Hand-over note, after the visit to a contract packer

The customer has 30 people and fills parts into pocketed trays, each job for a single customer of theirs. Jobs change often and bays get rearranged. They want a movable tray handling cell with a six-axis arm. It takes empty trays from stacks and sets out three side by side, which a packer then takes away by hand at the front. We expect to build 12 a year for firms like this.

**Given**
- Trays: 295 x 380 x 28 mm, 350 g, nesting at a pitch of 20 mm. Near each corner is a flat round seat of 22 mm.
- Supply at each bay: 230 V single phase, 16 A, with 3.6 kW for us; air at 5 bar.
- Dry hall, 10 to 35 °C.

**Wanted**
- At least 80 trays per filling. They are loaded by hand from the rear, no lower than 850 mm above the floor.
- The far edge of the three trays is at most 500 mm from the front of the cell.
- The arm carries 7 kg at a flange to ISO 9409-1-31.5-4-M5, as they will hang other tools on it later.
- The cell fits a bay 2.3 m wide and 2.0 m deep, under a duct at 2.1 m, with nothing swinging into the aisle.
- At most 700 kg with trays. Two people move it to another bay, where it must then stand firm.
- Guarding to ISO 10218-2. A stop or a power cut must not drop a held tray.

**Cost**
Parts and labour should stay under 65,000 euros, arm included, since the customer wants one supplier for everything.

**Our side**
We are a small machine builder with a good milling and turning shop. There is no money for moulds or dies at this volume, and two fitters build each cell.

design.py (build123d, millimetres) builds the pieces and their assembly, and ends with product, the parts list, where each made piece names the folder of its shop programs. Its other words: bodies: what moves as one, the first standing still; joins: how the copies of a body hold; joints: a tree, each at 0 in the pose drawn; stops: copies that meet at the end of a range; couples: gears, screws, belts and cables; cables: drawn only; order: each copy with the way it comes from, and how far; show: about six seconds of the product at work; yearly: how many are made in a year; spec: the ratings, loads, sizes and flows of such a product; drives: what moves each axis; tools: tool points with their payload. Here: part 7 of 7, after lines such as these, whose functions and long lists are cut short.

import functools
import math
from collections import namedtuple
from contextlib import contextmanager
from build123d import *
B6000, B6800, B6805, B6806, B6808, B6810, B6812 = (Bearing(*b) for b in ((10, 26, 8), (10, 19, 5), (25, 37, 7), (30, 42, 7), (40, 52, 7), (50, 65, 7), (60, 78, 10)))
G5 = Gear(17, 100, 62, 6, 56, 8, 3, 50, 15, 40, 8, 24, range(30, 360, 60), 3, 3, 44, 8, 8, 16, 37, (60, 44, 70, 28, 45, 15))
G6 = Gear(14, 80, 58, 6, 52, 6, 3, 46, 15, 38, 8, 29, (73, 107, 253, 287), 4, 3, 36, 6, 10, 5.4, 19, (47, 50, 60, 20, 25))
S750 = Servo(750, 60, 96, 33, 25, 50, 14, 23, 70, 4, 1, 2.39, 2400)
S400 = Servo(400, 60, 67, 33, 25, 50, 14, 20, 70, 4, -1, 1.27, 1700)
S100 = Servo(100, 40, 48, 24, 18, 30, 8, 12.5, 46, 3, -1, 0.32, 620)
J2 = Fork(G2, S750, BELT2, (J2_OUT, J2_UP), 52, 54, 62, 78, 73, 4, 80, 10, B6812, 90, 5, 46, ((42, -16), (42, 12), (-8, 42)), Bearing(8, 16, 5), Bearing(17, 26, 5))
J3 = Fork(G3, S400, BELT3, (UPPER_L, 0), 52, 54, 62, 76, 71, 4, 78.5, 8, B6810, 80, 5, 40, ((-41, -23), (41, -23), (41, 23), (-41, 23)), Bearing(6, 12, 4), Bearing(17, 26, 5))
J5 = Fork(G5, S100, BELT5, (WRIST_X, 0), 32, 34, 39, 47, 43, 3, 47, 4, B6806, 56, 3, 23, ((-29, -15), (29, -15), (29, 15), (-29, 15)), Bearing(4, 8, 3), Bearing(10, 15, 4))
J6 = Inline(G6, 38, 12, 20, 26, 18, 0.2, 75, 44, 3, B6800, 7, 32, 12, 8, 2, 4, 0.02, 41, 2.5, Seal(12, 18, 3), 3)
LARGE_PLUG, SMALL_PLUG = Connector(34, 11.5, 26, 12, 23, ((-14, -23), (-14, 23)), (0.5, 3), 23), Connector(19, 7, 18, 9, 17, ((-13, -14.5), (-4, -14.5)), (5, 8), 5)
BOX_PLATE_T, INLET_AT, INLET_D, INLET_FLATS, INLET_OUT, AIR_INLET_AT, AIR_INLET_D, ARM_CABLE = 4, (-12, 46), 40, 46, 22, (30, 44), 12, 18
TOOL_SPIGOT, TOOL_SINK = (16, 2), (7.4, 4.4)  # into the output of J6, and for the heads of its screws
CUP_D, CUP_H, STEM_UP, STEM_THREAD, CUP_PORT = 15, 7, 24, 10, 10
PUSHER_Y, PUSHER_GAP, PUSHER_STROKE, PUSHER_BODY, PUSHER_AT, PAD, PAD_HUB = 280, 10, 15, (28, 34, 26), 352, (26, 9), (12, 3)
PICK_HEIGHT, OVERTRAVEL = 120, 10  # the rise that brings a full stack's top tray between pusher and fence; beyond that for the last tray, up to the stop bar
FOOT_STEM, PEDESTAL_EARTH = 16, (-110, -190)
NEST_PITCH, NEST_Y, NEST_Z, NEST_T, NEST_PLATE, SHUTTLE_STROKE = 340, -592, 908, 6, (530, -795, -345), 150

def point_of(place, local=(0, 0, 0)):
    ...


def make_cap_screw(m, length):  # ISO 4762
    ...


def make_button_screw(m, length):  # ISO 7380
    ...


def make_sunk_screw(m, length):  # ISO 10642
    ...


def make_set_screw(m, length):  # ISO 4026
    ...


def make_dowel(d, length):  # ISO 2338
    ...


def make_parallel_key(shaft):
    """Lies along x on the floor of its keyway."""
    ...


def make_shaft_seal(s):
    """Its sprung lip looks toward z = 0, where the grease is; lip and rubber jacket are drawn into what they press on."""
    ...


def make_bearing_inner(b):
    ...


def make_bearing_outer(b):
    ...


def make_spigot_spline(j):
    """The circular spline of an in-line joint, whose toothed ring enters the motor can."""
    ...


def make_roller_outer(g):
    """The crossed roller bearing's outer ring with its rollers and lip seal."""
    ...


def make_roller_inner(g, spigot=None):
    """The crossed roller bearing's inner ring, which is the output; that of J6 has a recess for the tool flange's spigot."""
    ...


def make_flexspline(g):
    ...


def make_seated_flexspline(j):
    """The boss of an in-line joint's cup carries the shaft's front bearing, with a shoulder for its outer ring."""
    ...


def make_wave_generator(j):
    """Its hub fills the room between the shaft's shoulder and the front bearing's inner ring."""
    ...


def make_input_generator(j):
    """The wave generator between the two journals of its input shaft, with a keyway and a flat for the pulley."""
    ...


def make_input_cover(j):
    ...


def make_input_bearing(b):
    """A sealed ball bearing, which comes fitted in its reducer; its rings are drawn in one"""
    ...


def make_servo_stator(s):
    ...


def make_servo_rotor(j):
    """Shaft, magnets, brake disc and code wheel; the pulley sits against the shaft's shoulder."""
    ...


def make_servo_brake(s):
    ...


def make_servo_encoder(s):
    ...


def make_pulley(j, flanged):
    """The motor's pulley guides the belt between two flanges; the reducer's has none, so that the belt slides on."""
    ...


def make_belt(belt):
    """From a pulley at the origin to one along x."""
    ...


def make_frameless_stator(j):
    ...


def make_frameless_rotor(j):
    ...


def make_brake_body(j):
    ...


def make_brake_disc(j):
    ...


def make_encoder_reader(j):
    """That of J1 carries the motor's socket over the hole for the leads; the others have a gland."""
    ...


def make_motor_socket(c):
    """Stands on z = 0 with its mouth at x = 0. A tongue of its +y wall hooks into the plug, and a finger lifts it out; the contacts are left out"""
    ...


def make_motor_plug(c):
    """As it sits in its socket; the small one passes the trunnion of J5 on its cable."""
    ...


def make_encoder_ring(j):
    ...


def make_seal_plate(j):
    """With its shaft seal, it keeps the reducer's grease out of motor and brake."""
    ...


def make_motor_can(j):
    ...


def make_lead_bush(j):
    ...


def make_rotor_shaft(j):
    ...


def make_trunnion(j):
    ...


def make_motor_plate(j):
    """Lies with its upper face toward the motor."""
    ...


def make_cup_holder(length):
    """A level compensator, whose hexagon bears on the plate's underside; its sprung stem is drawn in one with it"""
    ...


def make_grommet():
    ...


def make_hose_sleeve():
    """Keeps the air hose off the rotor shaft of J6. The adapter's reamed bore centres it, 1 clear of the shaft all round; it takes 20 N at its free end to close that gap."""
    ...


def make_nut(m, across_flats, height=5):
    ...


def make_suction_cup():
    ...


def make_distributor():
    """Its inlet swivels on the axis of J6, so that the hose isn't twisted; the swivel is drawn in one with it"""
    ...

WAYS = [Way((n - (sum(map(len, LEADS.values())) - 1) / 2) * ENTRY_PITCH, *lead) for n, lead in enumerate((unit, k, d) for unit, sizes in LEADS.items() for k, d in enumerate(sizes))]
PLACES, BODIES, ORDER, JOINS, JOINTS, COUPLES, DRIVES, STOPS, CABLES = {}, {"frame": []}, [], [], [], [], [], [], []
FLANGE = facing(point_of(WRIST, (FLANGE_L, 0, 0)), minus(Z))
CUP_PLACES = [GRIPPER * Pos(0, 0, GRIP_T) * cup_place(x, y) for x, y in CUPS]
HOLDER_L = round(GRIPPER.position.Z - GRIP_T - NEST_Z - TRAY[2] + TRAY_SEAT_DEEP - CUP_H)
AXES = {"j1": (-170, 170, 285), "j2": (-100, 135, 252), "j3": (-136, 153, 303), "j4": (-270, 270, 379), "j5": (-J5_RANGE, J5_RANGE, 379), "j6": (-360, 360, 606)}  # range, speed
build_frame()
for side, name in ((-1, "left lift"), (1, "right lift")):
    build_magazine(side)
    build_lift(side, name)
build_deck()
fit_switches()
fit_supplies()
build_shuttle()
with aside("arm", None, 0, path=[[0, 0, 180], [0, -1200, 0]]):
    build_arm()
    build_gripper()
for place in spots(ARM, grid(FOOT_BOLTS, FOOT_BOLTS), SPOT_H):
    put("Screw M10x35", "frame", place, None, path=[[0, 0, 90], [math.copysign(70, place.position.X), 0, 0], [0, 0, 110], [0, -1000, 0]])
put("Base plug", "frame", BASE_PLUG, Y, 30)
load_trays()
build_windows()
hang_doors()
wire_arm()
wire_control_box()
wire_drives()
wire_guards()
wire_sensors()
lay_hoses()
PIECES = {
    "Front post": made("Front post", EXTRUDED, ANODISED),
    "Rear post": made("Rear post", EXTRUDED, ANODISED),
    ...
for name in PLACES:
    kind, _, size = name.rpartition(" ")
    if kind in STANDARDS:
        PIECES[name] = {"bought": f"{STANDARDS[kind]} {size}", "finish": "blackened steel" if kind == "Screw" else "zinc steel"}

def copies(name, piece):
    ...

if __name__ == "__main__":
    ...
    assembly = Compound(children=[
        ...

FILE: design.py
        *copies("J5 crossed roller inner", make_roller_inner(G5)),  # J5 crossed roller inner
        *copies("J5 flexspline", make_flexspline(G5)),  # J5 flexspline
        *copies("J5 wave generator", make_input_generator(J5)),  # J5 wave generator
        *copies("J5 input cover", make_input_cover(J5)),  # J5 input cover
        *copies("J5 tip bearing", make_input_bearing(J5.tip_bearing)),  # J5 tip bearing
        *copies("J5 cover bearing", make_input_bearing(J5.cover_bearing)),  # J5 cover bearing
        *copies("J5 trunnion", make_trunnion(J5)),  # J5 trunnion
        *copies("J5 motor plate", make_motor_plate(J5)),  # J5 motor plate
        *copies("J5 pulley", make_pulley(J5, True)),  # J5 pulley
        *copies("J5 input pulley", make_pulley(J5, False)),  # J5 input pulley
        *copies("J5 belt", make_belt(J5.belt)),  # J5 belt
        *copies("J6 circular spline", make_spigot_spline(J6)),  # J6 circular spline
        *copies("J6 crossed roller outer", make_roller_outer(G6)),  # J6 crossed roller outer
        *copies("J6 crossed roller inner", make_roller_inner(G6, TOOL_SPIGOT)),  # J6 crossed roller inner
        *copies("J6 flexspline", make_seated_flexspline(J6)),  # J6 flexspline
        *copies("J6 wave generator", make_wave_generator(J6)),  # J6 wave generator
        *copies("J6 front bearing inner", make_bearing_inner(J6.bearing)),  # J6 front bearing inner
        *copies("J6 front bearing outer", make_bearing_outer(J6.bearing)),  # J6 front bearing outer
        *copies("J6 motor can", make_motor_can(J6)),  # J6 motor can
        *copies("J6 rotor shaft", make_rotor_shaft(J6)),  # J6 rotor shaft
        *copies("J6 seal plate", make_seal_plate(J6)),  # J6 seal plate
        *copies("J6 shaft seal", make_shaft_seal(J6.seal)),  # J6 shaft seal
        *copies("J6 motor stator", make_frameless_stator(J6)),  # J6 motor stator
        *copies("J6 motor rotor", make_frameless_rotor(J6)),  # J6 motor rotor
        *copies("J6 brake", make_brake_body(J6)),  # J6 brake
        *copies("J6 brake disc", make_brake_disc(J6)),  # J6 brake disc
        *copies("J6 encoder", make_encoder_reader(J6)),  # J6 encoder
        *copies("J6 encoder ring", make_encoder_ring(J6)),  # J6 encoder ring
        *copies("J6 lead bush", make_lead_bush(J6)),  # J6 lead bush
        *copies("Large motor socket", make_motor_socket(LARGE_PLUG)),  # Large motor socket
        *copies("Large motor plug", make_motor_plug(LARGE_PLUG)),  # Large motor plug
        *copies("Small motor socket", make_motor_socket(SMALL_PLUG)),  # Small motor socket
        *copies("Small motor plug", make_motor_plug(SMALL_PLUG)),  # Small motor plug
        *copies("Servo 750 W stator", make_servo_stator(S750)),  # Servo 750 W stator
        *copies("Servo 750 W rotor", make_servo_rotor(J2)),  # Servo 750 W rotor
        *copies("Servo 750 W brake", make_servo_brake(S750)),  # Servo 750 W brake
        *copies("Servo 750 W encoder", make_servo_encoder(S750)),  # Servo 750 W encoder
        *copies("Servo 400 W stator", make_servo_stator(S400)),  # Servo 400 W stator
        *copies("Servo 400 W rotor", make_servo_rotor(J3)),  # Servo 400 W rotor
        *copies("Servo 400 W brake", make_servo_brake(S400)),  # Servo 400 W brake
        *copies("Servo 400 W encoder", make_servo_encoder(S400)),  # Servo 400 W encoder
        *copies("Servo 100 W stator", make_servo_stator(S100)),  # Servo 100 W stator
        *copies("Servo 100 W rotor", make_servo_rotor(J5)),  # Servo 100 W rotor
        *copies("Servo 100 W brake", make_servo_brake(S100)),  # Servo 100 W brake
        *copies("Servo 100 W encoder", make_servo_encoder(S100)),  # Servo 100 W encoder
        *copies("Bearing 6000 inner", make_bearing_inner(B6000)),  # Bearing 6000 inner
        *copies("Bearing 6000 outer", make_bearing_outer(B6000)),  # Bearing 6000 outer
        *copies("Bearing 6800 inner", make_bearing_inner(B6800)),  # Bearing 6800 inner
        *copies("Bearing 6800 outer", make_bearing_outer(B6800)),  # Bearing 6800 outer
        *copies("Bearing 6805 inner", make_bearing_inner(B6805)),  # Bearing 6805 inner
        *copies("Bearing 6805 outer", make_bearing_outer(B6805)),  # Bearing 6805 outer
        *copies("Bearing 6806 inner", make_bearing_inner(B6806)),  # Bearing 6806 inner
        *copies("Bearing 6806 outer", make_bearing_outer(B6806)),  # Bearing 6806 outer
        *copies("Bearing 6808 inner", make_bearing_inner(B6808)),  # Bearing 6808 inner
        *copies("Bearing 6808 outer", make_bearing_outer(B6808)),  # Bearing 6808 outer
        *copies("Bearing 6810 inner", make_bearing_inner(B6810)),  # Bearing 6810 inner
        *copies("Bearing 6810 outer", make_bearing_outer(B6810)),  # Bearing 6810 outer
        *copies("Bearing 6812 inner", make_bearing_inner(B6812)),  # Bearing 6812 inner
        *copies("Bearing 6812 outer", make_bearing_outer(B6812)),  # Bearing 6812 outer
        *copies("Grommet", make_grommet()),  # Grommet
        *copies("Hose sleeve", make_hose_sleeve()),  # Hose sleeve
        *copies("Vacuum distributor", make_distributor()),  # Vacuum distributor
        *copies("Cup holder", make_cup_holder(HOLDER_L)),  # Cup holder
        *copies("Suction cup", make_suction_cup()),  # Suction cup
        *copies("Socket nut", make_nut(INLET_D, INLET_FLATS)),  # Socket nut
        *copies("Union nut", make_nut(AIR_INLET_D, 15)),  # Union nut
        *copies("Nut M4", make_nut(4, 7, 3.2)),  # Nut M4
        *copies("Nut M6", make_nut(6, 10, 5.2)),  # Nut M6
        *copies("Nut M16", make_nut(FOOT_STEM, 24, 8)),  # Nut M16
        *copies("Nut M10", make_nut(STEM_THREAD, 16)),  # Nut M10
        *copies("Dowel 4x12", make_dowel(4, 12)),  # Dowel 4x12
        *copies("Dowel 3x8", make_dowel(3, 8)),  # Dowel 3x8
        *copies("Dowel 8x20", make_dowel(8, 20)),  # Dowel 8x20
        *copies("Dowel 5x14", make_dowel(5, 14)),  # Dowel 5x14
        *copies("Parallel key 2x6", make_parallel_key(8)),  # Parallel key 2x6
        *copies("Parallel key 5x10", make_parallel_key(14)),  # Parallel key 5x10
        *copies("Screw M2x25", make_cap_screw(2, 25)),  # Screw M2x25
        *copies("Screw M3x6", make_cap_screw(3, 6)),  # Screw M3x6
        *copies("Screw M3x8", make_cap_screw(3, 8)),  # Screw M3x8
        *copies("Screw M3x10", make_cap_screw(3, 10)),  # Screw M3x10
        *copies("Screw M3x12", make_cap_screw(3, 12)),  # Screw M3x12
        *copies("Screw M3x16", make_cap_screw(3, 16)),  # Screw M3x16
        *copies("Screw M3x35", make_cap_screw(3, 35)),  # Screw M3x35
        *copies("Screw M4x5", make_cap_screw(4, 5)),  # Screw M4x5
        *copies("Screw M4x6", make_cap_screw(4, 6)),  # Screw M4x6
        *copies("Screw M4x8", make_cap_screw(4, 8)),  # Screw M4x8
        *copies("Screw M4x10", make_cap_screw(4, 10)),  # Screw M4x10
        *copies("Screw M4x12", make_cap_screw(4, 12)),  # Screw M4x12
        *copies("Screw M4x16", make_cap_screw(4, 16)),  # Screw M4x16
        *copies("Screw M4x20", make_cap_screw(4, 20)),  # Screw M4x20
        *copies("Screw M4x25", make_cap_screw(4, 25)),  # Screw M4x25
        *copies("Screw M4x40", make_cap_screw(4, 40)),  # Screw M4x40
        *copies("Screw M5x12", make_cap_screw(5, 12)),  # Screw M5x12
        *copies("Screw M5x16", make_cap_screw(5, 16)),  # Screw M5x16
        *copies("Screw M5x20", make_cap_screw(5, 20)),  # Screw M5x20
        *copies("Screw M5x25", make_cap_screw(5, 25)),  # Screw M5x25
        *copies("Screw M5x40", make_cap_screw(5, 40)),  # Screw M5x40
        *copies("Screw M5x60", make_cap_screw(5, 60)),  # Screw M5x60
        *copies("Screw M6x12", make_cap_screw(6, 12)),  # Screw M6x12
        *copies("Screw M6x14", make_cap_screw(6, 14)),  # Screw M6x14
        *copies("Screw M6x16", make_cap_screw(6, 16)),  # Screw M6x16
        *copies("Screw M6x25", make_cap_screw(6, 25)),  # Screw M6x25
        *copies("Screw M6x30", make_cap_screw(6, 30)),  # Screw M6x30
        *copies("Screw M8x20", make_cap_screw(8, 20)),  # Screw M8x20
        *copies("Screw M8x30", make_cap_screw(8, 30)),  # Screw M8x30
        *copies("Screw M8x50", make_cap_screw(8, 50)),  # Screw M8x50
        *copies("Screw M10x30", make_cap_screw(10, 30)),  # Screw M10x30
        *copies("Screw M10x35", make_cap_screw(10, 35)),  # Screw M10x35
        *copies("Button screw M3x10", make_button_screw(3, 10)),  # Button screw M3x10
        *copies("Button screw M8x25", make_button_screw(8, 25)),  # Button screw M8x25
        *copies("Sunk screw M3x12", make_sunk_screw(3, 12)),  # Sunk screw M3x12
        *copies("Sunk screw M4x16", make_sunk_screw(4, 16)),  # Sunk screw M4x16
        *copies("Sunk screw M4x20", make_sunk_screw(4, 20)),  # Sunk screw M4x20
        *copies("Sunk screw M4x30", make_sunk_screw(4, 30)),  # Sunk screw M4x30
        *copies("Sunk screw M5x20", make_sunk_screw(5, 20)),  # Sunk screw M5x20
        *copies("Sunk screw M6x18", make_sunk_screw(6, 18)),  # Sunk screw M6x18
        *copies("Sunk screw M6x20", make_sunk_screw(6, 20)),  # Sunk screw M6x20
        *copies("Sunk screw M6x30", make_sunk_screw(6, 30)),  # Sunk screw M6x30
        *copies("Sunk screw M6x40", make_sunk_screw(6, 40)),  # Sunk screw M6x40
        *copies("Sunk screw M6x65", make_sunk_screw(6, 65)),  # Sunk screw M6x65
        *copies("Sunk screw M10x25", make_sunk_screw(10, 25)),  # Sunk screw M10x25
        *copies("Set screw M3x4", make_set_screw(3, 4)),  # Set screw M3x4
        *copies("Set screw M4x6", make_set_screw(4, 6)),  # Set screw M4x6
    ])


def arm_at(*angles):
    return dict(zip(AXES, angles))


RAISED, TILTED, OVER_STACK, ON_STACK = arm_at(2.3, -23.6, 22.4, 0, 1.2, 2.3), arm_at(15, -55, 57.5, -31, -10.5, 26), arm_at(73.5, -20.5, 12.8, 0, 7.7, 73.5), arm_at(73.5, -17.2, 23.3, 0, -6.1, 73.5)

product = {
    "name": "Tray handling cell with a six-axis arm",
    "yearly": 12,
    # Screws are class 12.9 in the arm and 8.8 elsewhere; those of the arm, lifts, shuttle and gripper, and the doors' nuts, go in with medium thread locker, which is not listed
    "pieces": PIECES,
    # The gripped tray belongs to the gripper's body: 0.7 bar of vacuum holds it with 56 N on the six cups, whose lips are drawn squeezed
    "bodies": BODIES,
    # Outer rings in aluminium are bedded in retaining compound as well as pressed
    "joins": JOINS,
    # The ranges of j1 to j6 are the arm's own; in this cell the controller's safe zone keeps arm and tool inside the frame and below the roof rails
    "joints": JOINTS,
    "couples": COUPLES,
    "stops": STOPS,
    # Peak torques are for stops; in work the controller limits acceleration so that the output bearings of J1 and J4 stay under their 313 and 91 N m of tilt.
    "drives": DRIVES,
    "tools": [{"on": "Tool flange-1", "at": point_of(FLANGE), "payload_kg": 7}],  # the arm's rating, of which gripper and tray take half

    # Motor supply: 230 V 16 A from the mains inlet, through the breaker (30 mA) and the contactor, to the arm controller (3 kW) and each lift drive (400 W, 8.5 A peak).
    # Control supply, which stays on at a stop: 230 V 1 A from the breaker to the controller; 24 V 10 A from the power supply, through four 2 A fuses, to safety relay, PLC and each lift drive.
    # Controller and lift drives switch their brakes' 24 V and give their encoders 5 V; the PLC feeds valves and sensors, the safety relay its switches, locks and the dump valve.
    # Earth: from the inlet to the earth terminals, and by a lead each to mounting plate, box lid, cabinet floor, frame, pedestal and doors; the arm by a pole of its plug and each motor's cable.
    # J1 to J6: amplifiers 1 to 6 of the controller (17, 17, 8.5, 3.3, 3.3 and 1.7 A peak), by the 18 mm cable to the base socket, then one cable of 8, 8, 7, 6, 6 and 6 mm to the keyed socket of each motor, brake and encoder.
    # The 12 poles of J1 (23 A), J4 and J6 (5 A) take three phases, earth, two brake wires, and the encoder's bus, 5 V and cell. J4 and J6 have a flying lead to a socket under the nearest cover.
    # Base socket: the 9 phases of J1 to J3 and earth on 10 of its 12 poles of 20 A; 9 phases, 12 brake wires, 12 encoder wires, their 5 V, the tool socket's 10 and the cell's 2 on 47 of its 48 of 5 A.
    # The battery board's 3.6 V cell keeps the arm's turn counts; each lift drive has a cell of its own. The tool socket has the controller's 24 V 1 A and eight signals.
    # Each lift drive: a 7 mm cable to its motor, brake and encoder, a command cable from the controller, safe torque off from the safety relay, and its home and limit switches.
    # PLC inputs: tray sensors 1 to 8, nest sensors 9 to 11, shuttle end switches 12 and 13, pressure switch 14, vacuum switch 15. Outputs: shuttle valve 1 and 2, pusher valves 3 and 4, ejector and blow-off 5 and 6.
    # Four emergency stops, window and door switches, guard locks and light curtain open the safety relay. It lets the drives brake, then drops the contactor and sets safe torque off,
    # and the brakes close; it drops the dump valve at once, which vents shuttle and pushers. The guard locks free the panes only at standstill. A button beside each stop, outside the guard, asks for entry, and resets.
    # Air: 5 bar from the regulator, through the dump valve, to the manifold, and on to the pushers and both ends of both shuttle cylinders.
    # The ejector is fed ahead of the dump valve and draws without power, so that the tray is kept at a stop; its hose runs through the arm to the gripper's swivel.
    "cables": CABLES,
    # A belt is listed as wound: it is laid round the motor's pulley, slid over the reducer's, and tensioned by drawing the motor plate back in its slots
    "order": ORDER,
    "show": [
        {"move": RAISED, "seconds": 0.7},
        {"move": {**TILTED, "shuttle": SHUTTLE_STROKE}, "seconds": 0.9},
        {"move": {**OVER_STACK, "left lift": PICK_HEIGHT, "right lift": PICK_HEIGHT}, "seconds": 1.1},
        {"move": {f"pusher {k}": PUSHER_GAP for k in range(1, 5)}, "seconds": 0.2},
        {"move": {**ON_STACK, **{f"pusher {k}": 0 for k in range(1, 5)}}, "seconds": 0.6},
        {"move": OVER_STACK, "seconds": 0.6},
        {"move": {**RAISED, "shuttle": 0, "left lift": 0, "right lift": 0}, "seconds": 1.4},
        {"move": arm_at(0, 0, 0, 0, 0, 0), "seconds": 0.7},
    ],
    "spec": {
        "grams": 615000,
        "volts": 230,
        "watts": 3600,
        # The ejector draws air from each cup through its holder, at 0.7 bar under the room's; the hoses and the 5 bar side are among the cables
        "flows": [{"of": "air", "bar": 0.7, "in": point_of(cup, (0, 0, HOLDER_L + 3)), "out": point_of(cup, (4, 0, CUP_PORT)), "bore": 1.5} for cup in CUP_PLACES],
    },
}
